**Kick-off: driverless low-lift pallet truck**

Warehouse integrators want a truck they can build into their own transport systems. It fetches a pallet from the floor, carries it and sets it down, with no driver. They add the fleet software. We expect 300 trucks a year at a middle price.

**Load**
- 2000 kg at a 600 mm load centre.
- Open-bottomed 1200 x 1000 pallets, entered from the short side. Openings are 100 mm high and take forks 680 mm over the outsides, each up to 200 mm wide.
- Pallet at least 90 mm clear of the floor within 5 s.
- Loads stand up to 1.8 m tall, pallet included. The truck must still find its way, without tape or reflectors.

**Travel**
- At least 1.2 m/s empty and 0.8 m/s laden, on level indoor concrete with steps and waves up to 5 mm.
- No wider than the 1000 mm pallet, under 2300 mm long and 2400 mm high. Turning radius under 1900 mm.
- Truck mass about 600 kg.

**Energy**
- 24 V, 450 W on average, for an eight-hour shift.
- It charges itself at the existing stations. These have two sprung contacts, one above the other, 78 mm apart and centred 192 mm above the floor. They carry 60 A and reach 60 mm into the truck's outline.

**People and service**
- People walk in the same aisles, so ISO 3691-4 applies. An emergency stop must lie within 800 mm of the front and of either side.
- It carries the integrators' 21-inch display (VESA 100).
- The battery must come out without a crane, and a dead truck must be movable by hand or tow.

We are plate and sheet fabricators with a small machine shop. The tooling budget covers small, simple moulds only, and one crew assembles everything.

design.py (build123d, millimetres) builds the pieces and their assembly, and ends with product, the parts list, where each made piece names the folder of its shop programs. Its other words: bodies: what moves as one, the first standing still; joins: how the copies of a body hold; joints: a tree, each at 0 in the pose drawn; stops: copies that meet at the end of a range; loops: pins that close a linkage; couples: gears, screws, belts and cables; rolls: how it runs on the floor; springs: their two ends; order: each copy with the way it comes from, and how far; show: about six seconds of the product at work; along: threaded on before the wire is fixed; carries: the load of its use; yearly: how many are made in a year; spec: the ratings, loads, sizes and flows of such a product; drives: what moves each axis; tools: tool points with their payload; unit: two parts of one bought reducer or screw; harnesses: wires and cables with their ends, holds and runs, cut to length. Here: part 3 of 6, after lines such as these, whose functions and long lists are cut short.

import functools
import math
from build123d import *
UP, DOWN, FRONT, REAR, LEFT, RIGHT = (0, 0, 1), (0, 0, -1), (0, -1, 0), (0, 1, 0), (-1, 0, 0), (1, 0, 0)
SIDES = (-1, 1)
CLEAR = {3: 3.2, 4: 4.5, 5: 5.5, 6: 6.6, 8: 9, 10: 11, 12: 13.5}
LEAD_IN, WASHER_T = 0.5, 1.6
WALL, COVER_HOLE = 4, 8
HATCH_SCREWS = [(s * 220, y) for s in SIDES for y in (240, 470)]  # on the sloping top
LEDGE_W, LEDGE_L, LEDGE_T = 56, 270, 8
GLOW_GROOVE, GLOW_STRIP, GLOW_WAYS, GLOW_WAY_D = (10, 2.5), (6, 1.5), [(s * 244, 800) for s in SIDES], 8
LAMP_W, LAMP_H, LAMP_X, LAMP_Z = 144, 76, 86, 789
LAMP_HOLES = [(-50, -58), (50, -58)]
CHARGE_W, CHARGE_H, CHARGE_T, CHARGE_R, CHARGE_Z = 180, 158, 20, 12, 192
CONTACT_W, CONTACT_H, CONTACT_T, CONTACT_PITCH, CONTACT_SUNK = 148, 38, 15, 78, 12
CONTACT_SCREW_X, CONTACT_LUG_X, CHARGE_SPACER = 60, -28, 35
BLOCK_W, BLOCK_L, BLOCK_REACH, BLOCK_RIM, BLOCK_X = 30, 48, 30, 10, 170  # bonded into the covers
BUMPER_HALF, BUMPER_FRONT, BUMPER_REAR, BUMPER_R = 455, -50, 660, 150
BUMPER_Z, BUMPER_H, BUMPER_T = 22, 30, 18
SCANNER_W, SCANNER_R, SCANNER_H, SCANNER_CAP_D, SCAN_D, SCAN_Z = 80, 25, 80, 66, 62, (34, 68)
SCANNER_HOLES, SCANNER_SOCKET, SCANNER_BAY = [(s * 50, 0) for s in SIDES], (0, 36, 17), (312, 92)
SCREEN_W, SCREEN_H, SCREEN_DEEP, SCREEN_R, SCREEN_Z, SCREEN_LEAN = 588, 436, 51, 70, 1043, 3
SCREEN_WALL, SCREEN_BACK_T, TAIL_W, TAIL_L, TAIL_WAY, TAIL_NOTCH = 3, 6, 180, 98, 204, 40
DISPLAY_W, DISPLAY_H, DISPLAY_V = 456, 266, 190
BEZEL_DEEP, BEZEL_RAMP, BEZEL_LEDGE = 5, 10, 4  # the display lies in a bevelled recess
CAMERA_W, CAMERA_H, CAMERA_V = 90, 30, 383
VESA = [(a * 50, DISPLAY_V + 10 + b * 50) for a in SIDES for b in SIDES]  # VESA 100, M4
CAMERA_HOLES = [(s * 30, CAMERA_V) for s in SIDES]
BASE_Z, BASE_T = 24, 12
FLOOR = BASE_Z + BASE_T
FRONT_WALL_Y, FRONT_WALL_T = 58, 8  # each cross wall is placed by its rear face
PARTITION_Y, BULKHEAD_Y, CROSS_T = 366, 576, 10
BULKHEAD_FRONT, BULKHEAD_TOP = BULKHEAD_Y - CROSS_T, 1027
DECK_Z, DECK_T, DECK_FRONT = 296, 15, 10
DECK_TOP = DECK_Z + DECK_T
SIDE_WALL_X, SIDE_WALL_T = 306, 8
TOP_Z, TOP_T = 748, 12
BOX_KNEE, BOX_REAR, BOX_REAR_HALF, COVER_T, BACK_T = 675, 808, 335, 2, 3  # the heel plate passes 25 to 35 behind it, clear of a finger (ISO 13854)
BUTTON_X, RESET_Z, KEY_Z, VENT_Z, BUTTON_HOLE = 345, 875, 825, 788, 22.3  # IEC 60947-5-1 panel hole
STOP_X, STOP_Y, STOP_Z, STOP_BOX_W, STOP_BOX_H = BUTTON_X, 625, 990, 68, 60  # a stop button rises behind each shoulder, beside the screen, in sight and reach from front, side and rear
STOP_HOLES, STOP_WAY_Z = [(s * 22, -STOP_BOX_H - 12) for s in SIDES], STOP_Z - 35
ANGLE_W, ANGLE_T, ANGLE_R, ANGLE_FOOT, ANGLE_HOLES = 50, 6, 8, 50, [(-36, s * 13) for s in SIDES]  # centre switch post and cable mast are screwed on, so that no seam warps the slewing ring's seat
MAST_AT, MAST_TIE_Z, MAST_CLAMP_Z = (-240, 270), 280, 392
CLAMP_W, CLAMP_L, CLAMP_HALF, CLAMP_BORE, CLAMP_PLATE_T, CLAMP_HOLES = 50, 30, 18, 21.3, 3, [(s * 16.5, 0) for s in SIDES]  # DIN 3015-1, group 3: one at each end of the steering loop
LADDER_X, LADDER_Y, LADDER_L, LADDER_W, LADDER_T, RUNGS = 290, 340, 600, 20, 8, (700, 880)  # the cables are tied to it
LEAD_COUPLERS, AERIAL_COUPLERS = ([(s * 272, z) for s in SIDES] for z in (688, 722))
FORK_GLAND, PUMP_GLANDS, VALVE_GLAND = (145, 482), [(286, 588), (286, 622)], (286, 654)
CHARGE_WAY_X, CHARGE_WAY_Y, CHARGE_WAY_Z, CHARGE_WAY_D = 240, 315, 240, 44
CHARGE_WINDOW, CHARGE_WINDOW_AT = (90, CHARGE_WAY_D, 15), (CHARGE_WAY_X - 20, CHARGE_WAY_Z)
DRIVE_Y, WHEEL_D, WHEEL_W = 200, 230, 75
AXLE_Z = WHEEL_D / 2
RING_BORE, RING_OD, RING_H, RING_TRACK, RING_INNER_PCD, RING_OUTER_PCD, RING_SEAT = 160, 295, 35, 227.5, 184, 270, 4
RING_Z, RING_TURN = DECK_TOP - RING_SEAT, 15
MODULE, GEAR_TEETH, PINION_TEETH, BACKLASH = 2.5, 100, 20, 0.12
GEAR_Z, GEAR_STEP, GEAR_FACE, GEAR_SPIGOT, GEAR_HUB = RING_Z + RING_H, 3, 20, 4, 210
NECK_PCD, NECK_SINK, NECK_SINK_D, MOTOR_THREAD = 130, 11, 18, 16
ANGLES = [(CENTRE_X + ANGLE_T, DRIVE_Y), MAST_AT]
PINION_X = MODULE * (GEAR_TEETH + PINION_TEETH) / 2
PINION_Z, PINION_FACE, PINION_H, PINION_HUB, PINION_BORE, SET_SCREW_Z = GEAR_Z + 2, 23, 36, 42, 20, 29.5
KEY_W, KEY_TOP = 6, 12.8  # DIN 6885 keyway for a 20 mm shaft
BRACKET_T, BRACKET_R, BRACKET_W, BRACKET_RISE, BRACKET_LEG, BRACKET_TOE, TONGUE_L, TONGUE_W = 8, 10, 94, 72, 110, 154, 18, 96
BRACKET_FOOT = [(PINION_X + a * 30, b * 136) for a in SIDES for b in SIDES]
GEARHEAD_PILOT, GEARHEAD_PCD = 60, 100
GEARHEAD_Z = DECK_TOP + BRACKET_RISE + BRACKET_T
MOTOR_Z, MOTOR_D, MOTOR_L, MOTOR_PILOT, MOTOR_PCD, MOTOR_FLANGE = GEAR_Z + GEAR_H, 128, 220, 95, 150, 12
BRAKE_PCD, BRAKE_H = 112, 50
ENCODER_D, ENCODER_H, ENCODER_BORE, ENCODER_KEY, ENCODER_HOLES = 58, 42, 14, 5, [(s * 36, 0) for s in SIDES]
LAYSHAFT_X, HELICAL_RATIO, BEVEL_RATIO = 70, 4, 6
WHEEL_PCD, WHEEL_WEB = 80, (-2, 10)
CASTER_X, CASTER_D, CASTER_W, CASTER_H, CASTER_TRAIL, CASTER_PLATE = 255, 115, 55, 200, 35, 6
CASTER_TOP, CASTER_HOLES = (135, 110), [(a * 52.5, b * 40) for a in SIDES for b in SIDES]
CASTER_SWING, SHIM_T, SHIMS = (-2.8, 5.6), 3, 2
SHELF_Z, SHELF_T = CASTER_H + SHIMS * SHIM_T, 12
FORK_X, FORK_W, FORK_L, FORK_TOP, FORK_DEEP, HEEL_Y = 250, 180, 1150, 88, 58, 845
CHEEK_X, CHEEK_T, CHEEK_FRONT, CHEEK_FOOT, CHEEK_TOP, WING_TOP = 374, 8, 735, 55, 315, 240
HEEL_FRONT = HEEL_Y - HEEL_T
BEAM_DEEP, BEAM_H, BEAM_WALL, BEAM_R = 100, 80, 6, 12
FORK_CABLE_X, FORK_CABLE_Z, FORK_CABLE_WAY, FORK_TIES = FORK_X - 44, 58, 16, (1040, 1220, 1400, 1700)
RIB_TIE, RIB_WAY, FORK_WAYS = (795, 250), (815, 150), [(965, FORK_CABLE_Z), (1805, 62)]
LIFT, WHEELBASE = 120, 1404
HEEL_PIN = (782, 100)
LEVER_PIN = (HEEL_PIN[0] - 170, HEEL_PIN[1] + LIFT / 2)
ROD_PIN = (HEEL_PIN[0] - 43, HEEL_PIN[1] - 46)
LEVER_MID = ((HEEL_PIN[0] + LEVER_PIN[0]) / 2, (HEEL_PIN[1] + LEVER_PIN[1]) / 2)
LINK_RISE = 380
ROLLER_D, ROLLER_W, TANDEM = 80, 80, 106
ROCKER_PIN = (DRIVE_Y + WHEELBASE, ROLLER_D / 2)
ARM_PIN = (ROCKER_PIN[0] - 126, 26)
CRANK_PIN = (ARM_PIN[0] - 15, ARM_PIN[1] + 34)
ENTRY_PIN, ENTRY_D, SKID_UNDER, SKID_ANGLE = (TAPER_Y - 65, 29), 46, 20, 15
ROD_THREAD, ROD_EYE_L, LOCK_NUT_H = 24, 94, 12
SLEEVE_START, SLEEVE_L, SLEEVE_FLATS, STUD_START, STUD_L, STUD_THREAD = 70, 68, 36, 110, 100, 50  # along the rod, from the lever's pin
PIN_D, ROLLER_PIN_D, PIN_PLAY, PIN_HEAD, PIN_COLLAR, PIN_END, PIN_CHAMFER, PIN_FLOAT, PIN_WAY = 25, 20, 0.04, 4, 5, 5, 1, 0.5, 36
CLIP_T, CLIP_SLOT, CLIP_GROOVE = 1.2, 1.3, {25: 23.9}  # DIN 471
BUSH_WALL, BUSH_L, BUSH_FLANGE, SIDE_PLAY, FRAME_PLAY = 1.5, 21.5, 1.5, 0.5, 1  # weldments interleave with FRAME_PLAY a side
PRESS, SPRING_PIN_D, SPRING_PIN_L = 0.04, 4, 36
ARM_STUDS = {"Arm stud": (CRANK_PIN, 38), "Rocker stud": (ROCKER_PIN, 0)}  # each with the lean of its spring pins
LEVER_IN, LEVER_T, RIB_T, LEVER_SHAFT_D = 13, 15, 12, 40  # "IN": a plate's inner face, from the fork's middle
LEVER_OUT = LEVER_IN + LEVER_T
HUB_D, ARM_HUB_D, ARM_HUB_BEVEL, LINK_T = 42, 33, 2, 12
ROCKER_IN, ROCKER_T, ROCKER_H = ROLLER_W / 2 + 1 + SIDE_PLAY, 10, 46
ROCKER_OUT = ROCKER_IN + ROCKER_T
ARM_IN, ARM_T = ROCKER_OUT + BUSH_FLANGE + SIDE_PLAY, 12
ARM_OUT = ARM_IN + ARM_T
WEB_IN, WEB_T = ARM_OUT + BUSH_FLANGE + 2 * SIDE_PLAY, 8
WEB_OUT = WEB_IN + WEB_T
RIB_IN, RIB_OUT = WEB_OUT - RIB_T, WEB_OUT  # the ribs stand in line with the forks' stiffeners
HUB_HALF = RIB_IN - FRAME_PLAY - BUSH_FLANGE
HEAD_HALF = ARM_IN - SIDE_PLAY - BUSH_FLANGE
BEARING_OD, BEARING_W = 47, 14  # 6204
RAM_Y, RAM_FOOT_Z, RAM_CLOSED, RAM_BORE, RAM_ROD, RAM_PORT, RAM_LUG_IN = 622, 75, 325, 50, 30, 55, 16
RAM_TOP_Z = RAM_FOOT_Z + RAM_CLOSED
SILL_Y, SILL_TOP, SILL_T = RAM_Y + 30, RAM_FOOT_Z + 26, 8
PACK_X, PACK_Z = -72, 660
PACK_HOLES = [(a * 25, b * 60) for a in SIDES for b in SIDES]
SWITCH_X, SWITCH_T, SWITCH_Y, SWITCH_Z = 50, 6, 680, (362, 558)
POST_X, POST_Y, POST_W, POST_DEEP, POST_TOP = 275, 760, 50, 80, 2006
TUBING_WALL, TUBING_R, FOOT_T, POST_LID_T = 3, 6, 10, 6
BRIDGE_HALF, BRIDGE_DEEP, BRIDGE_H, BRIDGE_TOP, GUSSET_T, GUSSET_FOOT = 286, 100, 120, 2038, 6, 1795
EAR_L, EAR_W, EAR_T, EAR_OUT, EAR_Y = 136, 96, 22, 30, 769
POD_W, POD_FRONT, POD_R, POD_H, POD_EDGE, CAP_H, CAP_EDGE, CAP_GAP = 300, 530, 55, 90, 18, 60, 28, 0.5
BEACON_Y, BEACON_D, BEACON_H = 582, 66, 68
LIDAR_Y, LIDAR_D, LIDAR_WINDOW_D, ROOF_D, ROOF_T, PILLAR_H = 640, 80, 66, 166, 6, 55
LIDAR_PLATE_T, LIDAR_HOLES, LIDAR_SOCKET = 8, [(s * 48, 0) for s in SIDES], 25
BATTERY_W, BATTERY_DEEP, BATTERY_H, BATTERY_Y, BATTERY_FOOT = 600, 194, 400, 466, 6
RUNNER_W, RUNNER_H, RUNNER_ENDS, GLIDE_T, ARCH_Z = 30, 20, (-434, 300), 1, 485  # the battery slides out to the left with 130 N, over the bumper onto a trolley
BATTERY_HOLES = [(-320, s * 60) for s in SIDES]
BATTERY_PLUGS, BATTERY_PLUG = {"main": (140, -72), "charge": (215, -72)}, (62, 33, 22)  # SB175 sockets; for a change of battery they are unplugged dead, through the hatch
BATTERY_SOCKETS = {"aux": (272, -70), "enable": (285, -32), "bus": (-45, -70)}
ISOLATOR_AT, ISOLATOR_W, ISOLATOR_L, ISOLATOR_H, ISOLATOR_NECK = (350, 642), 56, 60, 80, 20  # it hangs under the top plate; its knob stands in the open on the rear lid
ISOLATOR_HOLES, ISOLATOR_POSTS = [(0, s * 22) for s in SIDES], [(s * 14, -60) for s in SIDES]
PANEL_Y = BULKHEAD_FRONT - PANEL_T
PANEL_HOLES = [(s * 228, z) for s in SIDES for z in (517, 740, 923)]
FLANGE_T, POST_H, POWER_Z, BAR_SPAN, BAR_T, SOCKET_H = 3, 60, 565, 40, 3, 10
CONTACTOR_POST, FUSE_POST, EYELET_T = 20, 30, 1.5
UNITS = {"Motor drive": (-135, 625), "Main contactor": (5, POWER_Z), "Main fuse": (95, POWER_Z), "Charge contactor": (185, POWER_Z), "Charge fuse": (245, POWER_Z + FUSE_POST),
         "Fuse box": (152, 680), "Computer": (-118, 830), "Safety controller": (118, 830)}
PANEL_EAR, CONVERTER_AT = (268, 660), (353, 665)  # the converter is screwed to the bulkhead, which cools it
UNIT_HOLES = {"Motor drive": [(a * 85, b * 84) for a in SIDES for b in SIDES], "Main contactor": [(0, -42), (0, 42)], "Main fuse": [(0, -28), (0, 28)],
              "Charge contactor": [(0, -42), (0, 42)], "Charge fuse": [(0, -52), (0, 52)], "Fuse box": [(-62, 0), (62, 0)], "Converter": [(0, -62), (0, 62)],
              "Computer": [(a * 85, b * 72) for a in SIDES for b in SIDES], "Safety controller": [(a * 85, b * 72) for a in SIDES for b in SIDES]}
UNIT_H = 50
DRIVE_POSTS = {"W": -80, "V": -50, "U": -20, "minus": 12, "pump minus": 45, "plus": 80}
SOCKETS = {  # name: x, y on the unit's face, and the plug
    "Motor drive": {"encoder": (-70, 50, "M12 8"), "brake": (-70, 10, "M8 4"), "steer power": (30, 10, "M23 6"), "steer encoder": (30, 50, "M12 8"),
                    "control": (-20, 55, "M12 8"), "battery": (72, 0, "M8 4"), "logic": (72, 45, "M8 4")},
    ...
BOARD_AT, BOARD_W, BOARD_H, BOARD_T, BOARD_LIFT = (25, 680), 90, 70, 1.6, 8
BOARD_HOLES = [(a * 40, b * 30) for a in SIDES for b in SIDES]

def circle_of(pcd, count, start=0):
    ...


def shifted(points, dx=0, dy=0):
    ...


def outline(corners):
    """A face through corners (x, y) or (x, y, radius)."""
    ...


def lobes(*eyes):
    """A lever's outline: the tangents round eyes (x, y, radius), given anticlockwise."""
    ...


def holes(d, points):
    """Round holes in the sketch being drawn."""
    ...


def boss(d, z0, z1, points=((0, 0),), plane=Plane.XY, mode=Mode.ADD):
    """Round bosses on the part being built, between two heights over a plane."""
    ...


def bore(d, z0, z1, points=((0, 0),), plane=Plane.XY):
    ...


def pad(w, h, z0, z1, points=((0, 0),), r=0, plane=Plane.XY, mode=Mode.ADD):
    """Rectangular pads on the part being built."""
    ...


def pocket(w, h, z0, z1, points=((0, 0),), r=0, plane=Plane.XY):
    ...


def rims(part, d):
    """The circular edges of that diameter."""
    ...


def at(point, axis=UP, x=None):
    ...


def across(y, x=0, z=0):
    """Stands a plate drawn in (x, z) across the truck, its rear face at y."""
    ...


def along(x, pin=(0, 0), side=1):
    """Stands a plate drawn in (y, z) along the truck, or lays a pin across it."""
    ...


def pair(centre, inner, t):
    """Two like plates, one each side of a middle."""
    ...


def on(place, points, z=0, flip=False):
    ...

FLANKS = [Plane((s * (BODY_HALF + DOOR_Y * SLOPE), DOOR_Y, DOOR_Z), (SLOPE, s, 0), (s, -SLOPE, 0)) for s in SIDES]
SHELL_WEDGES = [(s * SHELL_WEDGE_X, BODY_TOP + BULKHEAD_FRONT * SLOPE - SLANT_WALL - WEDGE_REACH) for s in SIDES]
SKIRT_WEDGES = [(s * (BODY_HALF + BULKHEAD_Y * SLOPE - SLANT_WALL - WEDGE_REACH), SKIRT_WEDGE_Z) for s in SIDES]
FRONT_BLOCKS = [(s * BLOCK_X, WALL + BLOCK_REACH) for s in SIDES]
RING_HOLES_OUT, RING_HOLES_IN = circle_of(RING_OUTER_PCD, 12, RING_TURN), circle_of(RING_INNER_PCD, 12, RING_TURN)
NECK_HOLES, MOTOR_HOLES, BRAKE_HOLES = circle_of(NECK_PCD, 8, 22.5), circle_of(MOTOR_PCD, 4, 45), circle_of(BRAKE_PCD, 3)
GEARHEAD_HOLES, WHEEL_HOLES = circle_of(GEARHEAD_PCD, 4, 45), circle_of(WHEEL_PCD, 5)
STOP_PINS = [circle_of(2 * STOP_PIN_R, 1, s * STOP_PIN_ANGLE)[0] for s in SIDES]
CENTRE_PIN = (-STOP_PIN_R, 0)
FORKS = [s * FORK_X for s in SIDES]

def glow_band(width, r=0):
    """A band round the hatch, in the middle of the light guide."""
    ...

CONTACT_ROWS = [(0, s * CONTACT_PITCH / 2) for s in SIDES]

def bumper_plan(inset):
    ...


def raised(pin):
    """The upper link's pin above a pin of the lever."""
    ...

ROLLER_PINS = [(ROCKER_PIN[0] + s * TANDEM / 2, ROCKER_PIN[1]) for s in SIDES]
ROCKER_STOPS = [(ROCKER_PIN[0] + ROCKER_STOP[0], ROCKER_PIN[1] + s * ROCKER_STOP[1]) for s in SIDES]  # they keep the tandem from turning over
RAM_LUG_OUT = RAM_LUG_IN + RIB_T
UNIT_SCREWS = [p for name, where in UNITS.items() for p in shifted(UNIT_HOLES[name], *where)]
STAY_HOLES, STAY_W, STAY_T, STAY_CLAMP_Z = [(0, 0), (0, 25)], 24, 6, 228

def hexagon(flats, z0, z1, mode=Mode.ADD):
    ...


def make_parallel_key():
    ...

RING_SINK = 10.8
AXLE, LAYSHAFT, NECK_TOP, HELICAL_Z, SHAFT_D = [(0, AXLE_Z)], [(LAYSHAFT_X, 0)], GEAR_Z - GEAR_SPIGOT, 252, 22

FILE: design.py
def make_gearbox_case():  # its gears are drawn as plain discs
    with BuildPart() as case:
        with BuildSketch(Plane.XY.offset(WHEEL_D + 8)):
            add(lobes((0, 0, 84), (LAYSHAFT_X, 0, 63)))
        extrude(amount=52)
        boss(RING_BORE - PIN_PLAY, HELICAL_Z, NECK_TOP)
        chamfer(case.edges().sort_by(Axis.Z)[-1], 1)
        with BuildSketch(Plane.YZ.offset(42)):
            add(lobes((0, AXLE_Z, 76), (0, WHEEL_D + 5, 48)))
        extrude(amount=58)
        bore(116, HELICAL_Z - 0.2, HELICAL_Z + 26.2, LAYSHAFT)
        bore(25, AXLE_Z + 50, HELICAL_Z + 33, LAYSHAFT)
        bore(40, HELICAL_Z - 0.2, NECK_TOP)
        bore(68.2, NECK_TOP - 30.1, NECK_TOP - 14.9)
        bore(136, 47.8, 90, AXLE, Plane.YZ)
        bore(45, 42, 96.2, AXLE, Plane.YZ)
        bore(10, NECK_TOP - 25, NECK_TOP, NECK_HOLES)
        boss(16, 100, 104, [(0, AXLE_Z - 55), (0, AXLE_Z + 85)], Plane.YZ)  # drain and filler plugs
    return case.part


def keyed(d, z0, z1, mode=Mode.ADD, key=KEY_W):
    """A shaft's end with its key, or the bore that takes it."""
    boss(d, z0, z1, mode=mode)
    pad(key, key, z0, z1, [(d / 2 - 0.5, 0)], mode=mode)


def make_gearbox_input():
    with BuildPart() as pinion:
        boss(2 * LAYSHAFT_X / (HELICAL_RATIO + 1) - 0.4, HELICAL_Z, HELICAL_Z + 28)
        boss(39.9, HELICAL_Z + 28, NECK_TOP - 2)
        boss(68, NECK_TOP - 30, NECK_TOP - 15)  # its bearing
        keyed(SHAFT_D, NECK_TOP - 40, NECK_TOP, Mode.SUBTRACT)
    return pinion.part


def make_gearbox_layshaft():
    with BuildPart() as shaft:
        boss(2 * LAYSHAFT_X * HELICAL_RATIO / (HELICAL_RATIO + 1) - 0.4, HELICAL_Z, HELICAL_Z + 26, LAYSHAFT)
        boss(24.9, AXLE_Z + 68, HELICAL_Z + 32, LAYSHAFT)
        boss(132 / BEVEL_RATIO, AXLE_Z + 46, AXLE_Z + 68, LAYSHAFT)
    return shaft.part


def make_gearbox_output():
    with BuildPart() as shaft:
        boss(44.9, WHEEL_WEB[0], 96, AXLE, Plane.YZ)
        boss(132, 48, LAYSHAFT_X - 11.4, AXLE, Plane.YZ)
        boss(108, WHEEL_WEB[1], 28, AXLE, Plane.YZ)
        bore(12, WHEEL_WEB[1], 28, shifted(WHEEL_HOLES, 0, AXLE_Z), Plane.YZ)
    return shaft.part


def make_tyre(d, width, inner):
    with BuildPart() as tyre:
        boss(d, -width / 2, width / 2)
        fillet(rims(tyre, d), 4)
        bore(inner, -width / 2, width / 2)
    return tyre.part


RIM_D = WHEEL_D - 50


def make_drive_wheel_centre():
    with BuildPart() as centre:
        boss(RIM_D, -WHEEL_W / 2, WHEEL_W / 2)
        bore(RIM_D - 24, -WHEEL_W / 2, WHEEL_WEB[0])
        bore(RIM_D - 24, WHEEL_WEB[1], WHEEL_W / 2)
        bore(45, *WHEEL_WEB)
        bore(CLEAR[12], *WHEEL_WEB, WHEEL_HOLES)
    return centre.part


TERMINAL_BOX_X, TERMINAL_BOX_TOP, STAY_Z = -100, 200, 140


def make_traction_motor():
    with BuildPart() as motor:
        pad(MOTOR_D + 4, MOTOR_D + 4, 0, MOTOR_FLANGE)
        boss(166, 0, MOTOR_FLANGE, mode=Mode.INTERSECT)
        boss(MOTOR_PILOT - PIN_PLAY, -3, 0)
        boss(MOTOR_D, 0, MOTOR_L)
        pad(50, 90, STAY_Z - 20, TERMINAL_BOX_TOP, [(TERMINAL_BOX_X + 25, 0)], r=5)
        bore(80, 29.8, MOTOR_L - 29.8)
        bore(30, -3, MOTOR_L)
        bore(CLEAR[8], 0, MOTOR_FLANGE, MOTOR_HOLES)
        bore(6, MOTOR_L - 15, MOTOR_L, BRAKE_HOLES)
        bore(5, TERMINAL_BOX_X, TERMINAL_BOX_X + 12, shifted(STAY_HOLES, 0, STAY_Z), Plane.YZ)
    return motor.part


def make_traction_rotor():
    with BuildPart() as rotor:
        boss(78.5, 30, MOTOR_L - 30)
        boss(29.9, -5, MOTOR_L + 5)
        keyed(SHAFT_D, NECK_TOP - MOTOR_Z - 40, -5)
        keyed(20, MOTOR_L + 5, MOTOR_L + 30)
        keyed(ENCODER_BORE, MOTOR_L + 30, MOTOR_L + BRAKE_H + 28, key=ENCODER_KEY)
    return rotor.part


def make_brake():
    with BuildPart() as brake:
        boss(MOTOR_D, 0, BRAKE_H)
        chamfer(brake.edges().sort_by(Axis.Z)[-1], 1)
        bore(96, 8.8, 19.2)
        bore(40, 0, BRAKE_H)
        bore(CLEAR[6], 0, BRAKE_H, BRAKE_HOLES)
        bore(4, BRAKE_H - 10, BRAKE_H, ENCODER_HOLES)
        for d, foot in ((6, 0), (20, 4)):  # two knurled screws draw the armature off, so that a dead truck can be towed
            boss(d, BRAKE_H + foot, BRAKE_H + 12, circle_of(100, 2, 90))
    return brake.part


def make_brake_disc():
    with BuildPart() as disc:
        boss(95, 9, 19)
        boss(36, 5, 28)
        keyed(20, 5, 28, Mode.SUBTRACT)
    return disc.part


def make_speed_encoder():  # on the brake; its two ears keep it from turning
    with BuildPart() as encoder:
        boss(ENCODER_D, 0, ENCODER_H)
        chamfer(encoder.edges().sort_by(Axis.Z)[-1], 2)
        pad(ENCODER_D + 26, 14, 0, FLANGE_T, r=4)
        bore(26.2, 0, 32)
        bore(36.2, 9.8, 20.2)
        bore(CLEAR[4], 0, FLANGE_T, ENCODER_HOLES)
    return encoder.part


def make_encoder_hub():
    with BuildPart() as sleeve:
        boss(26, 1, 30)
        boss(36, 10, 20)  # its bearing
        keyed(ENCODER_BORE, 1, 30, Mode.SUBTRACT, ENCODER_KEY)
    return sleeve.part


STEER_SOCKETS = {"power": 185, "encoder": 222}
KEY_PLACE = at((PINION_BORE / 2 - 3.5, 0, -27), RIGHT, UP)


def make_steering_gearmotor():
    with BuildPart() as motor:
        pad(90, 90, 0, 10, r=6)
        boss(GEARHEAD_PILOT, -3, 0)
        boss(80, 10, 90)
        pad(66, 66, 90, 112, r=5)
        pad(60, 60, 112, 240, r=8)
        boss(24, -30 - SOCKET_H, 0, [(0, STEER_SOCKETS["power"])], Plane.XZ)
        boss(12, -30 - SOCKET_H, 0, [(0, STEER_SOCKETS["encoder"])], Plane.XZ)
        bore(25.1, -3, 40)
        bore(50, 29.8, 42.2)
        bore(CLEAR[6], 0, 10, GEARHEAD_HOLES)
    return motor.part


def make_steering_shaft():
    with BuildPart() as shaft:
        boss(PINION_BORE, -45, 0)
        chamfer(shaft.edges().sort_by(Axis.Z)[0], LEAD_IN)
        boss(25, PINION_Z + PINION_H - GEARHEAD_Z, 30)
        boss(49, 30, 42)  # the planet carrier
        add(KEY_PLACE * make_parallel_key(), mode=Mode.SUBTRACT)
    return shaft.part


CASTER_AXLE, CASTER_RACE = (CASTER_TRAIL, CASTER_D / 2), CASTER_H - 16
CASTER_PIVOT, CASTER_PEG, CASTER_ARM_HALF = (-88, CASTER_D / 2), (-48, CASTER_D / 2), CASTER_W / 2 + 7
SPRING_D, SPRING_L = 40, 98  # a die spring, 102 free and 380 N/mm
SPRING_ENDS = [(0, CASTER_PEG[0], CASTER_PEG[1] + 12 + h) for h in (0, SPRING_L)]


def make_caster_plate():
    with BuildPart() as plate:
        pad(*CASTER_TOP, CASTER_H - CASTER_PLATE, CASTER_H, r=12)
        boss(90, CASTER_RACE, CASTER_H)
        boss(20, CASTER_RACE - 15, CASTER_RACE)
        boss(30, CASTER_RACE - 19, CASTER_RACE - 14.1)
        bore(CLEAR[10], 0, CASTER_H, CASTER_HOLES)
    return plate.part


def make_caster_fork():  # the swing arm's pegs run in the slots of its legs
    (pivot, level), peg, inside = CASTER_PIVOT, CASTER_PEG[0], CASTER_ARM_HALF + SIDE_PLAY
    low, high = (level + (peg - pivot) * math.sin(math.radians(a)) + s * 5 for s, a in zip(SIDES, CASTER_SWING))
    with BuildPart() as fork:
        with BuildSketch(Plane.YZ):
            add(outline([(peg - 26, CASTER_RACE - 5, 8), (pivot - 15, level - 16, 12), (peg + 16, level - 16, 8), (peg + 26, 130, 40), (26, CASTER_RACE - 5)]))
            with Locations((peg, (low + high) / 2)):
                Rectangle(12, high - low + 0.02, mode=Mode.SUBTRACT)
        extrude(amount=inside + 6, both=True)
        pocket(2 * inside, 300, 0, SPRING_ENDS[1][2])
        boss(90, CASTER_RACE - 14, CASTER_RACE - 0.1)
        bore(20.1, 150, CASTER_RACE)
        bore(32, 150, CASTER_RACE - 14)
        boss(SPRING_D / 2 - 1, SPRING_ENDS[1][2] - 8, CASTER_RACE - 5, [(0, peg)])
        boss(15, -inside - 10, inside + 10, [CASTER_PIVOT], Plane.YZ)
    return fork.part


def make_caster_arm():
    peg, seat = SPRING_ENDS[0][1:]
    with BuildPart() as arm:
        with BuildSketch(Plane.YZ):
            add(lobes((*CASTER_PIVOT, 12), (*CASTER_AXLE, 12)))
            holes(15.1, [CASTER_PIVOT])
        extrude(amount=CASTER_ARM_HALF, both=True)
        pocket(CASTER_W + 1, CASTER_D + 8, 0, CASTER_D, [(0, CASTER_TRAIL)])
        boss(15, -CASTER_ARM_HALF - 4, CASTER_ARM_HALF + 4, [CASTER_AXLE], Plane.YZ)
        boss(10, -CASTER_ARM_HALF - 7, CASTER_ARM_HALF + 7, [CASTER_PEG], Plane.YZ)
        boss(SPRING_D / 2 - 1, seat, seat + 8, [(0, peg)])
    return arm.part


def make_load_roller():  # steel core and polyurethane tread as one solid
    with BuildPart() as roller:
        add(make_tyre(ROLLER_D, ROLLER_W, BEARING_OD - 6))
        for s in SIDES:
            bore(BEARING_OD - PRESS / 2, *sorted((s * ROLLER_W / 2, s * (ROLLER_W / 2 - BEARING_W))))  # seats N7
    return roller.part


def make_rod_eye():  # ISO 12240-4, series E, size 25
    with BuildPart() as eye:
        boss(64, -8.5, 8.5, plane=Plane.YZ)
        boss(29.3, -10, 10, plane=Plane.YZ)
        boss(ROD_THREAD, 28, ROD_EYE_L)
        bore(PIN_D, -LEVER_IN, LEVER_IN, plane=Plane.YZ)
    return eye.part


RAM_NECK, RAM_BASE, PISTON_L, RAM_PORT_X = 29, 51, 40, -40


def ram_eye(z, way):
    boss(2 * PIN_D, 1 - RAM_LUG_IN, RAM_LUG_IN - 1, [(0, z)], Plane.YZ)
    pad(2 * RAM_LUG_IN - 2, 40, *sorted((z, z + way * RAM_NECK)))
    bore(PIN_D + 0.1, -RAM_LUG_IN, RAM_LUG_IN, [(0, z)], Plane.YZ)


def make_lift_cylinder():
    with BuildPart() as barrel:
        boss(RAM_BORE + 10, RAM_NECK, RAM_CLOSED - RAM_NECK - 12)
        chamfer(rims(barrel, RAM_BORE + 10), 2)
        boss(25, RAM_PORT_X, 0, [(0, RAM_PORT)], Plane.YZ)  # port G3/8
        bore(7, RAM_PORT_X, 0, [(0, RAM_PORT)], Plane.YZ)
        bore(RAM_BORE, RAM_BASE, RAM_BASE + PISTON_L + LIFT)
        bore(RAM_ROD + 0.1, RAM_BASE, RAM_CLOSED)
        ram_eye(0, 1)
    return barrel.part


def make_lift_ram():
    with BuildPart() as ram:
        boss(RAM_BORE - 0.1, RAM_BASE, RAM_BASE + PISTON_L)
        boss(RAM_ROD - 0.02, RAM_BASE, RAM_CLOSED - RAM_NECK + 2)
        ram_eye(RAM_CLOSED, -1)
    return ram.part


PACK_AXIS, PACK_END, PACK_STUDS, PACK_STUD_Y, PACK_FOOT, PACK_PORT = 64, 238, [(205, -16), (175, 16)], 127, 8, (-18, 60, -45)


def make_power_pack():
    with BuildPart() as pack:
        pad(76, 140, -PACK_FOOT, 0, r=6, plane=Plane.XZ)
        pad(76, 90, -118, 0, r=4, plane=Plane.XZ)  # valve block with the pump
        boss(32, -140, 0, plane=Plane.XZ)  # lowering valve
        boss(19, -132, 0, [(20, -28)], Plane.XZ)  # flow regulator: the forks sink at 30 mm/s, whatever their load
        boss(115, 38, PACK_END, [(PACK_AXIS, 0)], Plane.YZ)  # motor
        boss(120, -158, -38, [(PACK_AXIS, 0)], Plane.YZ)  # tank
        fillet([pack.edges().sort_by(Axis.X)[k] for k in (0, -1)], 12)
        boss(28, 0, 76, [(-70, PACK_AXIS)])  # filler
        boss(18, -PACK_STUD_Y, -PACK_AXIS, PACK_STUDS, Plane.XZ)
        bore(8, -PACK_STUD_Y, 16 - PACK_STUD_Y, PACK_STUDS, Plane.XZ)
        boss(12, PACK_END, PACK_END + SOCKET_H, [(PACK_AXIS + 20, -20)], Plane.YZ)
        bore(CLEAR[8], -PACK_FOOT, 0, PACK_HOLES, Plane.XZ)
        bore(7, PACK_PORT[2], PACK_PORT[2] + 15, [PACK_PORT[:2]])  # pressure port G3/8
    return pack.part


# ---------------------------------------------------------------- bought electrics

def power_posts(points, z0, z1):
    boss(20, z0, z1, points)
    bore(8, z1 - 16, z1, points)


def make_battery():
    with BuildPart() as battery:
        pad(BATTERY_W, BATTERY_DEEP, 0, BATTERY_H, r=8)
        chamfer(battery.edges().group_by(Axis.Z)[-1], 3)
        pocket(24, 90, BATTERY_H - 25, BATTERY_H, [(s * 275, 30) for s in SIDES], r=8)  # lifting pockets
        pad(*BATTERY_PLUG[:2], BATTERY_H, BATTERY_H + BATTERY_PLUG[2], BATTERY_PLUGS.values(), r=3)
        boss(12, BATTERY_H, BATTERY_H + SOCKET_H, BATTERY_SOCKETS.values())
        pad(72, 160, 0, BATTERY_FOOT, [(-BATTERY_W / 2, 0)], r=8)
        bore(CLEAR[10], 0, BATTERY_FOOT, BATTERY_HOLES)
    return battery.part


def make_glide_strip():
    with BuildPart() as strip:
        pad(RUNNER_W, GLIDE_T, *RUNNER_ENDS, plane=Plane.YZ)
        bore(12, -GLIDE_T, GLIDE_T, [(BATTERY_HOLES[0][0], 0)])
    return strip.part


SOCKET_SIZE = {"M8": 8, "M12": 12, "M23": 23, "SMA": 6, "HDMI": (18, 9), "USB-A": (16, 9), "pluggable": (60, 10)}


def panel_unit(name, w, h, posts=()):
    """A case on a flange, with its sockets and power posts"""
    reach = [2 * (max(abs(p[k]) for p in UNIT_HOLES[name]) + 8) for k in (0, 1)]
    with BuildPart() as unit:
        pad(w, h, 0, UNIT_H, r=5)
        chamfer(unit.edges().group_by(Axis.Z)[-1], 2)
        pad(max(w, reach[0]), max(h, reach[1]), 0, FLANGE_T, r=5)
        bore(CLEAR[5], 0, FLANGE_T, UNIT_HOLES[name])
        for x, y, plug in SOCKETS.get(name, {}).values():
            size = SOCKET_SIZE[plug.split()[0]]
            if isinstance(size, tuple):
                pad(*size, UNIT_H, UNIT_H + SOCKET_H, [(x, y)])
            else:
                boss(size, UNIT_H, UNIT_H + SOCKET_H, [(x, y)])
        if posts:
            power_posts(posts, UNIT_H - 3, POST_H)
    return unit.part


UNIT_POSTS = {"Motor drive": [(x, POWER_Z - UNITS["Motor drive"][1]) for x in DRIVE_POSTS.values()], "Main contactor": [(s * CONTACTOR_POST, 0) for s in SIDES],
              "Main fuse": [(s * FUSE_POST, 0) for s in SIDES], "Charge contactor": [(s * CONTACTOR_POST, 0) for s in SIDES], "Charge fuse": [(0, s * FUSE_POST) for s in SIDES]}
UNIT_SIZES = {"Motor drive": (190, 150), "Main contactor": (66, 66), "Main fuse": (86, 38), "Charge contactor": (66, 66), "Charge fuse": (38, 86),
              "Converter": (64, 106), "Fuse box": (106, 70), "Computer": (190, 126), "Safety controller": (190, 126)}


def make_unit(name):
    return panel_unit(name, *UNIT_SIZES[name], UNIT_POSTS.get(name, ()))


RELAY_Y, RELAY_L, RELAY_H = 48, 26, 20


def make_precharge_relay():  # its two tabs lie under the main contactor's screws
    posts = UNIT_POSTS["Main contactor"]
    with BuildPart() as relay:
        pad(2 * CONTACTOR_POST + 20, RELAY_L, 0, RELAY_H, [(0, RELAY_Y)], r=2)
        pad(14, RELAY_Y, 0, EYELET_T, shifted(posts, 0, RELAY_Y / 2))
        boss(16, 0, EYELET_T, posts)
        bore(8.4, 0, EYELET_T, posts)
    return relay.part


ISOLATOR_FACE, KNOB_Z, KNOB_TOP = ISOLATOR_L / 2 + 10, 24, 58


def make_battery_isolator():  # drawn from the face that bears under the top plate
    with BuildPart() as isolator:
        pad(ISOLATOR_W, ISOLATOR_L, -ISOLATOR_H, 0, r=5)
        boss(ISOLATOR_NECK, 0, KNOB_Z)
        boss(18, -ISOLATOR_FACE, 0, ISOLATOR_POSTS, Plane.XZ)
        bore(8, -ISOLATOR_FACE, 16 - ISOLATOR_FACE, ISOLATOR_POSTS, Plane.XZ)
        bore(8, KNOB_Z - 16, KNOB_Z)
        bore(5, -14, 0, ISOLATOR_HOLES)
    return isolator.part


def make_isolator_knob():  # struck to break, pulled to make
    with BuildPart() as knob:
        boss(50, KNOB_TOP - 20, KNOB_TOP)
        fillet(knob.edges().sort_by(Axis.Z)[-1], 9)
        boss(16, KNOB_Z, KNOB_TOP - 20)
        boss(8, KNOB_Z - 12, KNOB_Z)
    return knob.part


BUTTON_NECK, CONTACTS_DEEP = 12, 47


def make_stop_button():
    with BuildPart() as button:
        boss(40, 20, 39)
        fillet(button.edges().sort_by(Axis.Z)[-1], 9)
        boss(18, 0, 20)
        boss(29.5, 0, 11)
        boss(22, -BUTTON_NECK, 0)
    return button.part


STOP_REACH = STOP_Y - BULKHEAD_Y - BACK_T


def make_stop_box():  # its socket passes through back cover and bulkhead
    wall = Plane.XZ.offset(STOP_REACH)
    with BuildPart() as box:
        pad(STOP_BOX_W, STOP_REACH + STOP_BOX_W / 2, -STOP_BOX_H, 0, [(0, STOP_BOX_W / 4 - STOP_REACH / 2)], r=4)
        pad(STOP_BOX_W - 8, 40, -FLANGE_T, 0, [(0, -STOP_BOX_H)], 4, wall)
        boss(12, 0, BACK_T + CROSS_T + SOCKET_H, [(0, STOP_WAY_Z - STOP_Z)], wall)
        bore(CLEAR[5], -FLANGE_T, 0, STOP_HOLES, wall)
        bore(22, -BUTTON_NECK - 3, 0)
    return box.part


def make_panel_device(d, high):  # a push button, or a socket under its cap
    with BuildPart() as device:
        boss(29.5, 0, 10)
        boss(d, 10, high)
        fillet(device.edges().sort_by(Axis.Z)[-1], 1.5)
        boss(22, -BUTTON_NECK, 0)
    return device.part


def make_key_switch():
    with BuildPart() as switch:
        boss(29.5, 0, 12)
        fillet(switch.edges().sort_by(Axis.Z)[-1], 2)
        pad(22, 26, -1.2, 1.2, [(0, 22)], r=8, plane=Plane.XZ)
        boss(22, -BUTTON_NECK, 0)
    return switch.part


def make_sounder():
    with BuildPart() as sounder:
        boss(29.5, 0, 12)
        fillet(sounder.edges().sort_by(Axis.Z)[-1], 2)
        bore(3, 9, 12, circle_of(14, 6))
        boss(22, -BUTTON_NECK, 0)
    return sounder.part


def make_contact_block():  # screws on behind a 22 mm panel device
    with BuildPart() as block:
        boss(29, -BUTTON_NECK - 2, -BACK_T)
        pad(30, 38, -CONTACTS_DEEP, -BUTTON_NECK - 2, r=2)
        bore(22, -BUTTON_NECK - 3, 0)
    return block.part


SENSOR_L, EYE_NOSE, SWITCH_NOSE = 34, 5, 25


def make_barrel_sensor(nose):  # M18 x 1, looking along +z
    with BuildPart() as sensor:
        boss(18, -SENSOR_L, nose)
        hexagon(24, -5, 0)
    return sensor.part


def make_safety_edge():
    with BuildPart() as edge:
        with BuildSketch():
            add(bumper_plan(0))
        extrude(amount=BUMPER_H)
        fillet(edge.edges().filter_by(Plane.XY).filter_by(lambda e: e.center().Y < BUMPER_REAR - 1), 11)
        with BuildSketch():
            add(bumper_plan(BUMPER_T))
        extrude(amount=BUMPER_H, mode=Mode.SUBTRACT)
    return edge.part

def make_safety_scanner():
    with BuildPart() as scanner:
        pad(SCANNER_W, SCANNER_W, 0, SCAN_Z[0], r=SCANNER_R)
        fillet(scanner.edges().group_by(Axis.Z)[-1], 3)
        boss(12, *SCAN_Z)
        boss(SCANNER_CAP_D, SCAN_Z[1], SCANNER_H)
        fillet(scanner.edges().sort_by(Axis.Z)[-1], 4)
        pad(SCANNER_W + 38, 20, 0, FLANGE_T, r=6)
        bore(CLEAR[5], 0, FLANGE_T, SCANNER_HOLES)
        mouth = Plane(SCANNER_SOCKET, RIGHT, REAR)  # sunk, so that its angled plug stays clear of the castor's sweep
        pocket(30, 24, -SOCKET_H, SOCKET_H, r=6, plane=mouth)
        boss(SOCKET_SIZE["M12"], -SOCKET_H, 0, plane=mouth)
    return scanner.part


LIDAR_H, LIDAR_FOOT = CAP_H - LIDAR_PLATE_T, 4


def make_lidar():
    with BuildPart() as lidar:
        boss(LIDAR_D, 0, LIDAR_H)
        pad(110, 20, 0, LIDAR_FOOT, r=6)
        bore(CLEAR[5], 0, LIDAR_FOOT, LIDAR_HOLES)
    return lidar.part


def make_lidar_window():
    with BuildPart() as window:
        boss(LIDAR_WINDOW_D, LIDAR_H, LIDAR_H + PILLAR_H - 3)
        fillet(window.edges().sort_by(Axis.Z)[-1], 4)
    return window.part


def make_beacon():
    with BuildPart() as beacon:
        boss(BEACON_D, -BEACON_H, 0)
        fillet(beacon.edges().sort_by(Axis.Z)[0], BEACON_D / 2 - 2)
        boss(22, 0, BUTTON_NECK)
    return beacon.part


def make_aerial():
    with BuildPart() as aerial:
        boss(58, 0, 16)
        fillet(aerial.edges().sort_by(Axis.Z)[-1], 5)
        boss(12, -EAR_T - POST_LID_T, 0)
    return aerial.part


HUMP_W, HUMP_H, HUMP_DEEP = 300, 180, 34


def make_display():
    face = SCREEN_DEEP - BEZEL_DEEP - SCREEN_WALL
    with BuildPart() as display:
        pad(HUMP_W, HUMP_H, 0, HUMP_DEEP, [(0, DISPLAY_V + 20)], r=8)
        pad(DISPLAY_W + 24, DISPLAY_H + 24, HUMP_DEEP, face - 0.5, [(0, DISPLAY_V)], r=6)
        pad(DISPLAY_W - 2, DISPLAY_H - 2, HUMP_DEEP, face + 2, [(0, DISPLAY_V)], r=5)
        bore(4, 0, 10, VESA)
    return display.part


CAMERA_HALF = CAMERA_W / 2 + 5


def make_camera():
    face = SCREEN_DEEP - SCREEN_WALL
    with BuildPart() as camera:
        pad(2 * CAMERA_HALF, CAMERA_H + 6, 0, face - 0.5, [(0, CAMERA_V)], r=4)
        with BuildSketch():
            with Locations((0, CAMERA_V)):
                SlotOverall(CAMERA_W - 2, CAMERA_H - 2)
        extrude(amount=SCREEN_DEEP)
        bore(12, SCREEN_DEEP - 1, SCREEN_DEEP, [(x, CAMERA_V) for x in (-24, 0, 24)])
        bore(4, 0, 10, CAMERA_HOLES)
    return camera.part


LAMP_DEEP, LAMP_FLANGE = 26, WALL + LEDGE_T


def make_headlamp():
    with BuildPart() as lamp:
        pad(LAMP_W, LAMP_H, -LAMP_DEEP, 2, r=10)
        fillet(lamp.edges().group_by(Axis.Z)[-1], 1.5)
        pad(LAMP_W - 24, 40, -LAMP_FLANGE - FLANGE_T, -LAMP_FLANGE, [(0, -48)], r=6)
        bore(CLEAR[6], -LAMP_DEEP, 0, LAMP_HOLES)
    return lamp.part


def make_glow_strip():
    with BuildPart() as strip:
        extrude(glow_band(GLOW_STRIP[0]), amount=GLOW_STRIP[1])
    return strip.part


# ---------------------------------------------------------------- where each copy stands; left before right

HERE = Location()
DRIVE = Pos(0, DRIVE_Y, 0)
MOTOR = DRIVE * Pos(0, 0, MOTOR_Z)
ENCODER = MOTOR * Pos(0, 0, MOTOR_L + BRAKE_H)
STAY = MOTOR * along(TERMINAL_BOX_X - STAY_T, (0, STAY_Z))
CENTRE_POST, MAST = (Pos(*foot, DECK_TOP) for foot in ANGLES)
CLAMPS = [MAST * along(CLAMP_HALF, (0, MAST_CLAMP_Z)), STAY * Pos(0, STAY_CLAMP_Z, STAY_T + CLAMP_HALF)]
WHEEL = along(0, (DRIVE_Y, AXLE_Z))
GEARHEAD = DRIVE * Pos(PINION_X, 0, GEARHEAD_Z)
PINION_TURN = Rot(0, 0, 180 / PINION_TEETH)
PINION = DRIVE * Pos(PINION_X, 0, PINION_Z) * PINION_TURN
CASTERS = [DRIVE * Pos(s * CASTER_X, 0, 0) for s in SIDES]
ROD_WAY = (Vector(0, *CRANK_PIN) - Vector(0, *ROD_PIN)).normalized()
RODS = [at((x, *ROD_PIN), ROD_WAY, RIGHT) for x in FORKS]
RAM = Pos(0, RAM_Y, RAM_FOOT_Z)
PACK = Pos(PACK_X, BULKHEAD_Y, PACK_Z)
PACK_FACE = at((PACK_X, BULKHEAD_Y, PACK_Z), FRONT, RIGHT)
BATTERY = Pos(0, BATTERY_Y, FLOOR + RUNNER_H + GLIDE_T)
PANEL = across(PANEL_Y)
ISOLATOR = Pos(*ISOLATOR_AT, TOP_Z)
UNIT_PLACES = {name: across(PANEL_Y, *where) for name, where in UNITS.items()} | {"Converter": across(BULKHEAD_FRONT, *CONVERTER_AT)}
BOARD = across(PANEL_Y - BOARD_LIFT, *BOARD_AT)
CHARGE = across(FRONT_WALL_Y - FRONT_WALL_T - CHARGE_SPACER, 0, CHARGE_Z)
CONTACTS = on(CHARGE, CONTACT_ROWS, CHARGE_T - CONTACT_SUNK)
HEAD = Pos(0, 0, BRIDGE_TOP)
LIDAR = HEAD * Pos(0, LIDAR_Y, LIDAR_PLATE_T)
BEACON = HEAD * Pos(0, BEACON_Y, -POD_H)
EARS = [at((s * POST_X, EAR_Y, POST_TOP + POST_LID_T), UP, (s, 0, 0)) for s in SIDES]
BACK = across(BULKHEAD_Y + BACK_T)
STOPS = [Pos(s * STOP_X, STOP_Y, STOP_Z) for s in SIDES]
PENDANT, RESET = on(BACK, [(s * BUTTON_X, RESET_Z) for s in SIDES], flip=True)
SOUNDER, KEY_SWITCH = on(BACK, [(s * BUTTON_X, KEY_Z) for s in SIDES], flip=True)
LAMPS = [across(0, s * LAMP_X, LAMP_Z) for s in SIDES]
LINK_PINS = [along(s * (FORK_X + RIB_OUT), pin, -s) for pin in (LEVER_PIN, raised(LEVER_PIN), HEEL_PIN, raised(HEEL_PIN)) for s in SIDES]
ROD_PINS = [along(s * (FORK_X - LEVER_OUT), ROD_PIN, s) for s in SIDES]
FORK_PINS = [along(s * (FORK_X - WEB_OUT), pin, s) for pin in (ARM_PIN, ENTRY_PIN) for s in SIDES]
RAM_PINS = [along(-RAM_LUG_OUT, (RAM_Y, z)) for z in (RAM_FOOT_Z, RAM_TOP_Z)]
ROLLER_ENDS = [along(x + s * ROLLER_W / 2, pin, s) for x in FORKS for pin in ROLLER_PINS for s in SIDES]
SKIRT_BLOCKS = on(HERE, FRONT_BLOCKS, DECK_Z - BLOCK_L)
DOOR_BLOCKS = [f.location * Pos(0, 0, -WALL - BLOCK_L) * Rot(0, 0, 90) for f in FLANKS]
WEDGES = [*(at((x, BULKHEAD_Y, z), FRONT, (x, 0, 0)) for x, z in SKIRT_WEDGES), *(at((x, BULKHEAD_FRONT, z), FRONT, UP) for x, z in SHELL_WEDGES)]
LEDGE_Y = (HATCH_SCREWS[0][1] + HATCH_SCREWS[1][1]) / 2
BAR_X = [UNITS[name][0] + UNIT_POSTS[name][0][0] - BAR_SPAN / 2 for name in ("Main contactor", "Main fuse", "Charge fuse")]
POWER_POSTS = [p for name, posts in UNIT_POSTS.items() for p in shifted(posts, *UNITS[name])]


def post_face(x, z):
    """How far the face under a power terminal's screw stands off the panel."""
    barred = z == POWER_Z and any(abs(x - middle) <= BAR_SPAN / 2 for middle in BAR_X)
    return POST_H + BAR_T * barred + EYELET_T * (abs(x - UNITS["Main contactor"][0]) == CONTACTOR_POST)


def clips(pins, grip):
    return [p * Pos(0, 0, grip + PIN_FLOAT + CLIP_SLOT - CLIP_T) for p in pins]


PLACES = {
    "Base plate": [Pos(0, 0, BASE_Z)],
    "Bumper rail": [Pos(0, 0, BUMPER_Z)],
    "Front wall": [across(FRONT_WALL_Y)],
    "Partition": [across(PARTITION_Y)],
    "Bulkhead": [across(BULKHEAD_Y)],
    "Deck": [Pos(0, 0, DECK_Z)],
    "Caster shelf": [Pos(s * CASTER_X, 0, SHELF_Z) for s in SIDES],
    "Caster shim": [p * Pos(0, 0, CASTER_H + k * SHIM_T) for k in range(SHIMS) for p in CASTERS],
    "Side wall": [along(SIDE_WALL_X)],
    "Battery arch": [along(-SIDE_WALL_X - SIDE_WALL_T)],
    "Battery runner": [BATTERY * Pos(0, y, -GLIDE_T - RUNNER_H / 2) for _, y in BATTERY_HOLES],
    "Top bracket": pair(0, SIDE_WALL_X, SIDE_WALL_T),
    "Top plate": [Pos(0, 0, TOP_Z)],
    "Pivot rib": [p for x in FORKS for p in pair(x, RIB_IN, RIB_T)],
    "Ram foot": pair(0, RAM_LUG_IN, RIB_T),
    "Ram sill": [across(SILL_Y + SILL_T)],
    "Switch plate": [along(SWITCH_X)],
    "Centre switch post": [CENTRE_POST],
    "Cable mast": [MAST],
    "Angle screw": [q for p in (CENTRE_POST, MAST) for q in on(p, ANGLE_HOLES, ANGLE_T)],
    "Cable bar": [*(Pos(s * LADDER_X, LADDER_Y - LADDER_T / 2, DECK_TOP) for s in SIDES), *(at((-LADDER_L / 2, LADDER_Y + LADDER_T / 2, z), RIGHT, UP) for z in RUNGS)],
    "Fork": [Pos(x, 0, 0) for x in FORKS],
    "Fork nose": [Pos(x, 0, 0) for x in FORKS],
    "Fork stiffener": [p for x in FORKS for p in pair(x, WEB_IN, WEB_T)],
    "Heel plate": [across(HEEL_Y)],
    "Heel cheek": pair(0, CHEEK_X, CHEEK_T),
    "Heel rib": [p for x in FORKS for p in pair(x, RIB_IN, RIB_T)],
    "Heel beam": [Pos(0, HEEL_FRONT - BEAM_DEEP / 2, RAM_TOP_Z)],
    "Ram lug": pair(0, RAM_LUG_IN, RIB_T),
    "Lever plate": [p for x in FORKS for p in pair(x, LEVER_IN, LEVER_T)],
    "Lever shaft": [along(0, LEVER_MID)],
    "Upper link": [along(x - LINK_T / 2, (0, LINK_RISE)) for x in FORKS],
    "Link hub": [along(x, raised(pin)) for x in FORKS for pin in (LEVER_PIN, HEEL_PIN)],
    "Lever hub": [along(x, pin) for x in FORKS for pin in (LEVER_PIN, HEEL_PIN)],
    "Lever bush": [along(x + s * HUB_HALF, pin, s) for x in FORKS for pin in (LEVER_PIN, HEEL_PIN) for s in SIDES],
    "Link bush": [along(x + s * HUB_HALF, raised(pin), s) for x in FORKS for pin in (LEVER_PIN, HEEL_PIN) for s in SIDES],
    "Link pin": LINK_PINS,
    "Link circlip": clips(LINK_PINS, 2 * RIB_OUT),
    "Fork pin": FORK_PINS,
    "Fork circlip": clips(FORK_PINS, 2 * WEB_OUT),
    "Ram pin": RAM_PINS,
    "Rod pin": ROD_PINS,
    "Ram circlip": clips(RAM_PINS, 2 * RAM_LUG_OUT),
    "Rod circlip": clips(ROD_PINS, 2 * LEVER_OUT),
    "Rod eye": RODS,
    "Lock nut": [p * Pos(0, 0, SLEEVE_START - LOCK_NUT_H) for p in RODS],
    "Stud nut": [p * Pos(0, 0, SLEEVE_START + SLEEVE_L) for p in RODS],
    "Push rod": RODS,
    "Rod stud": [p * Pos(0, 0, STUD_START) for p in RODS],
    "Rod sleeve": [p * Pos(0, 0, SLEEVE_START) for p in RODS],
    "Rod head": [at((x, *CRANK_PIN), RIGHT, ROD_WAY) for x in FORKS],
    "Rod bush": [along(x + s * HEAD_HALF, CRANK_PIN, s) for x in FORKS for s in SIDES],
    "Roller arm": [p for x in FORKS for p in pair(x, ARM_IN, ARM_T)],
    "Arm hub": [along(x, ARM_PIN) for x in FORKS],
    **{name: [along(x, pin) * Rot(0, 0, -lean) for x in FORKS] for name, (pin, lean) in ARM_STUDS.items()},
    "Arm bush": [along(x + s * ARM_OUT, ARM_PIN, s) for x in FORKS for s in SIDES],
    "Rocker": [along(x + s * ROCKER_IN, ROCKER_PIN, s) * Pos(-Vector(ROCKER_PIN)) for x in FORKS for s in SIDES],
    "Rocker bush": [along(x + s * ROCKER_OUT, ROCKER_PIN, s) for x in FORKS for s in SIDES],
    "Rocker stop": [along(x + s * ROCKER_IN, pin, s) for x in FORKS for pin in ROCKER_STOPS for s in SIDES],
    "Axle spring pin": [Pos(x + s * (ROCKER_IN + ROCKER_T / 2), *pin) for x in FORKS for pin in ROLLER_PINS for s in SIDES],
    "Arm spring pin": [Pos(x + s * (ARM_IN + ARM_T / 2), *pin) * Rot(-lean, 0, 0) for x in FORKS for pin, lean in ARM_STUDS.values() for s in SIDES],
    "Roller axle": [along(x, pin) for x in FORKS for pin in ROLLER_PINS],
    "Load roller": [along(x, pin) for x in FORKS for pin in ROLLER_PINS],
    "Roller bearing inner": [p * Pos(0, 0, -BEARING_W) for p in ROLLER_ENDS],
    "Roller bearing outer": [p * Pos(0, 0, -BEARING_W) for p in ROLLER_ENDS],
    "Roller shim": ROLLER_ENDS,
    "Entry roller": [along(x, ENTRY_PIN) for x in FORKS],
    "Lift cylinder": [RAM],
    "Lift ram": [RAM],
    "Power pack": [PACK],
    "Pack screw": on(PACK_FACE, PACK_HOLES, -PACK_FOOT, True),
    "Pack terminal screw": on(PACK_FACE, PACK_STUDS, -PACK_STUD_Y, True),
    "Slewing ring outer": [DRIVE * Pos(0, 0, RING_Z) * Rot(0, 0, RING_TURN)],
    "Slewing ring inner": [DRIVE * Pos(0, 0, RING_Z) * Rot(0, 0, RING_TURN)],
    "Ring screw": on(DRIVE, RING_HOLES_OUT, GEAR_Z - RING_SINK),
    "Ring gear": [DRIVE * Pos(0, 0, GEAR_Z)],
    "Gear screw": on(MOTOR, RING_HOLES_IN),
    "Neck screw": on(MOTOR, NECK_HOLES, -NECK_SINK),
    "Stop pin": on(MOTOR, STOP_PINS, -GEAR_FACE),
    "Centre pin": on(MOTOR, [CENTRE_PIN], -GEAR_FACE),
    "Gearbox case": [DRIVE],
    "Gearbox input": [DRIVE],
    "Gearbox layshaft": [DRIVE],
    "Gearbox output": [DRIVE],
    "Drive tyre": [WHEEL],
    "Drive wheel centre": [WHEEL],
    "Wheel screw": on(WHEEL, WHEEL_HOLES, WHEEL_WEB[0], True),
    "Traction motor": [MOTOR],
    "Traction rotor": [MOTOR],
    "Motor screw": on(MOTOR, MOTOR_HOLES, MOTOR_FLANGE),
    "Brake": [MOTOR * Pos(0, 0, MOTOR_L)],
    "Brake disc": [MOTOR * Pos(0, 0, MOTOR_L)],
    "Brake screw": on(MOTOR, BRAKE_HOLES, MOTOR_L + BRAKE_H),
    "Speed encoder": [ENCODER],
    "Encoder hub": [ENCODER],
    "Encoder screw": on(ENCODER, ENCODER_HOLES, FLANGE_T),
    "Cable stay": [STAY],
    "Stay screw": on(STAY, STAY_HOLES, flip=True),
    "Loop clamp": [p * Rot(0, turn, 0) for turn in (180, 0) for p in CLAMPS],
    "Clamp plate": [p * Pos(0, 0, CLAMP_HALF) for p in CLAMPS],
    "Clamp screw": [q for p in CLAMPS for q in on(p, CLAMP_HOLES, CLAMP_HALF + CLAMP_PLATE_T)],
    "Steering bracket": [DRIVE * Pos(0, 0, DECK_TOP)],
    "Bracket screw": on(DRIVE, BRACKET_FOOT, DECK_TOP + BRACKET_T),
    "Steering gearmotor": [GEARHEAD],
    "Steering shaft": [GEARHEAD * PINION_TURN],
    "Pinion key": [GEARHEAD * PINION_TURN * KEY_PLACE],
    "Steering pinion": [PINION],
    "Pinion set screw": [PINION * at((PINION_BORE / 2 + 10.5, 0, SET_SCREW_Z), RIGHT)],
    "Gearhead screw": on(GEARHEAD, GEARHEAD_HOLES, 10),
    "Caster plate": CASTERS,
    "Caster fork": CASTERS,
    "Caster arm": CASTERS,
    "Caster spring": [p * Pos(SPRING_ENDS[0]) for p in CASTERS],
    "Caster wheel": [p * along(0, CASTER_AXLE) for p in CASTERS],
    "Caster screw": [q for p in CASTERS for q in on(p, CASTER_HOLES, CASTER_H - CASTER_PLATE, True)],
    "Battery": [BATTERY],
    "Glide strip": [BATTERY * Pos(0, y, -GLIDE_T / 2) for _, y in BATTERY_HOLES],
    "Battery screw": on(BATTERY, BATTERY_HOLES, BATTERY_FOOT),
    "Electrical panel": [across(BULKHEAD_FRONT)],
    "Panel screw": on(PANEL, PANEL_HOLES),
    **{name: [place] for name, place in UNIT_PLACES.items()},
    "Unit screw": on(PANEL, UNIT_SCREWS, FLANGE_T),
    "Converter screw": on(UNIT_PLACES["Converter"], UNIT_HOLES["Converter"], FLANGE_T),
    "Bus bar": on(PANEL, [(x, POWER_Z) for x in BAR_X], POST_H),
    "Precharge relay": [UNIT_PLACES["Main contactor"] * Pos(0, 0, POST_H + BAR_T)],
    "Terminal screw": [PANEL * Pos(x, z, post_face(x, z)) for x, z in POWER_POSTS],
    "Battery isolator": [ISOLATOR],
    "Isolator knob": [ISOLATOR],
    "Isolator screw": on(ISOLATOR, ISOLATOR_HOLES, TOP_T + COVER_T),
    "Isolator terminal screw": on(ISOLATOR * across(ISOLATOR_FACE), ISOLATOR_POSTS, flip=True),
    "Lamp board": [BOARD],
    "Board spacer": on(BOARD, BOARD_HOLES, -BOARD_LIFT),
    "Board screw": on(BOARD, BOARD_HOLES, BOARD_T),
    "Deck grommet": [Pos(CHARGE_WAY_X, CHARGE_WAY_Y, DECK_TOP)],
    "Wall grommet": [across(FRONT_WALL_Y - FRONT_WALL_T, *CHARGE_WINDOW_AT)],
    "Heel grommet": [across(HEEL_FRONT, s * FORK_CABLE_X, FORK_CABLE_Z) for s in SIDES],
    "Rib grommet": [along(s * (FORK_X - RIB_OUT), RIB_WAY, -s) for s in SIDES],
    "Lead coupler": on(across(BULKHEAD_FRONT), LEAD_COUPLERS),
    "Aerial coupler": on(across(BULKHEAD_FRONT), AERIAL_COUPLERS),
    "Fork gland": on(across(BULKHEAD_FRONT), [FORK_GLAND]),
    "Pump gland": on(across(BULKHEAD_FRONT), PUMP_GLANDS),
    "Valve gland": on(across(BULKHEAD_FRONT), [VALVE_GLAND]),
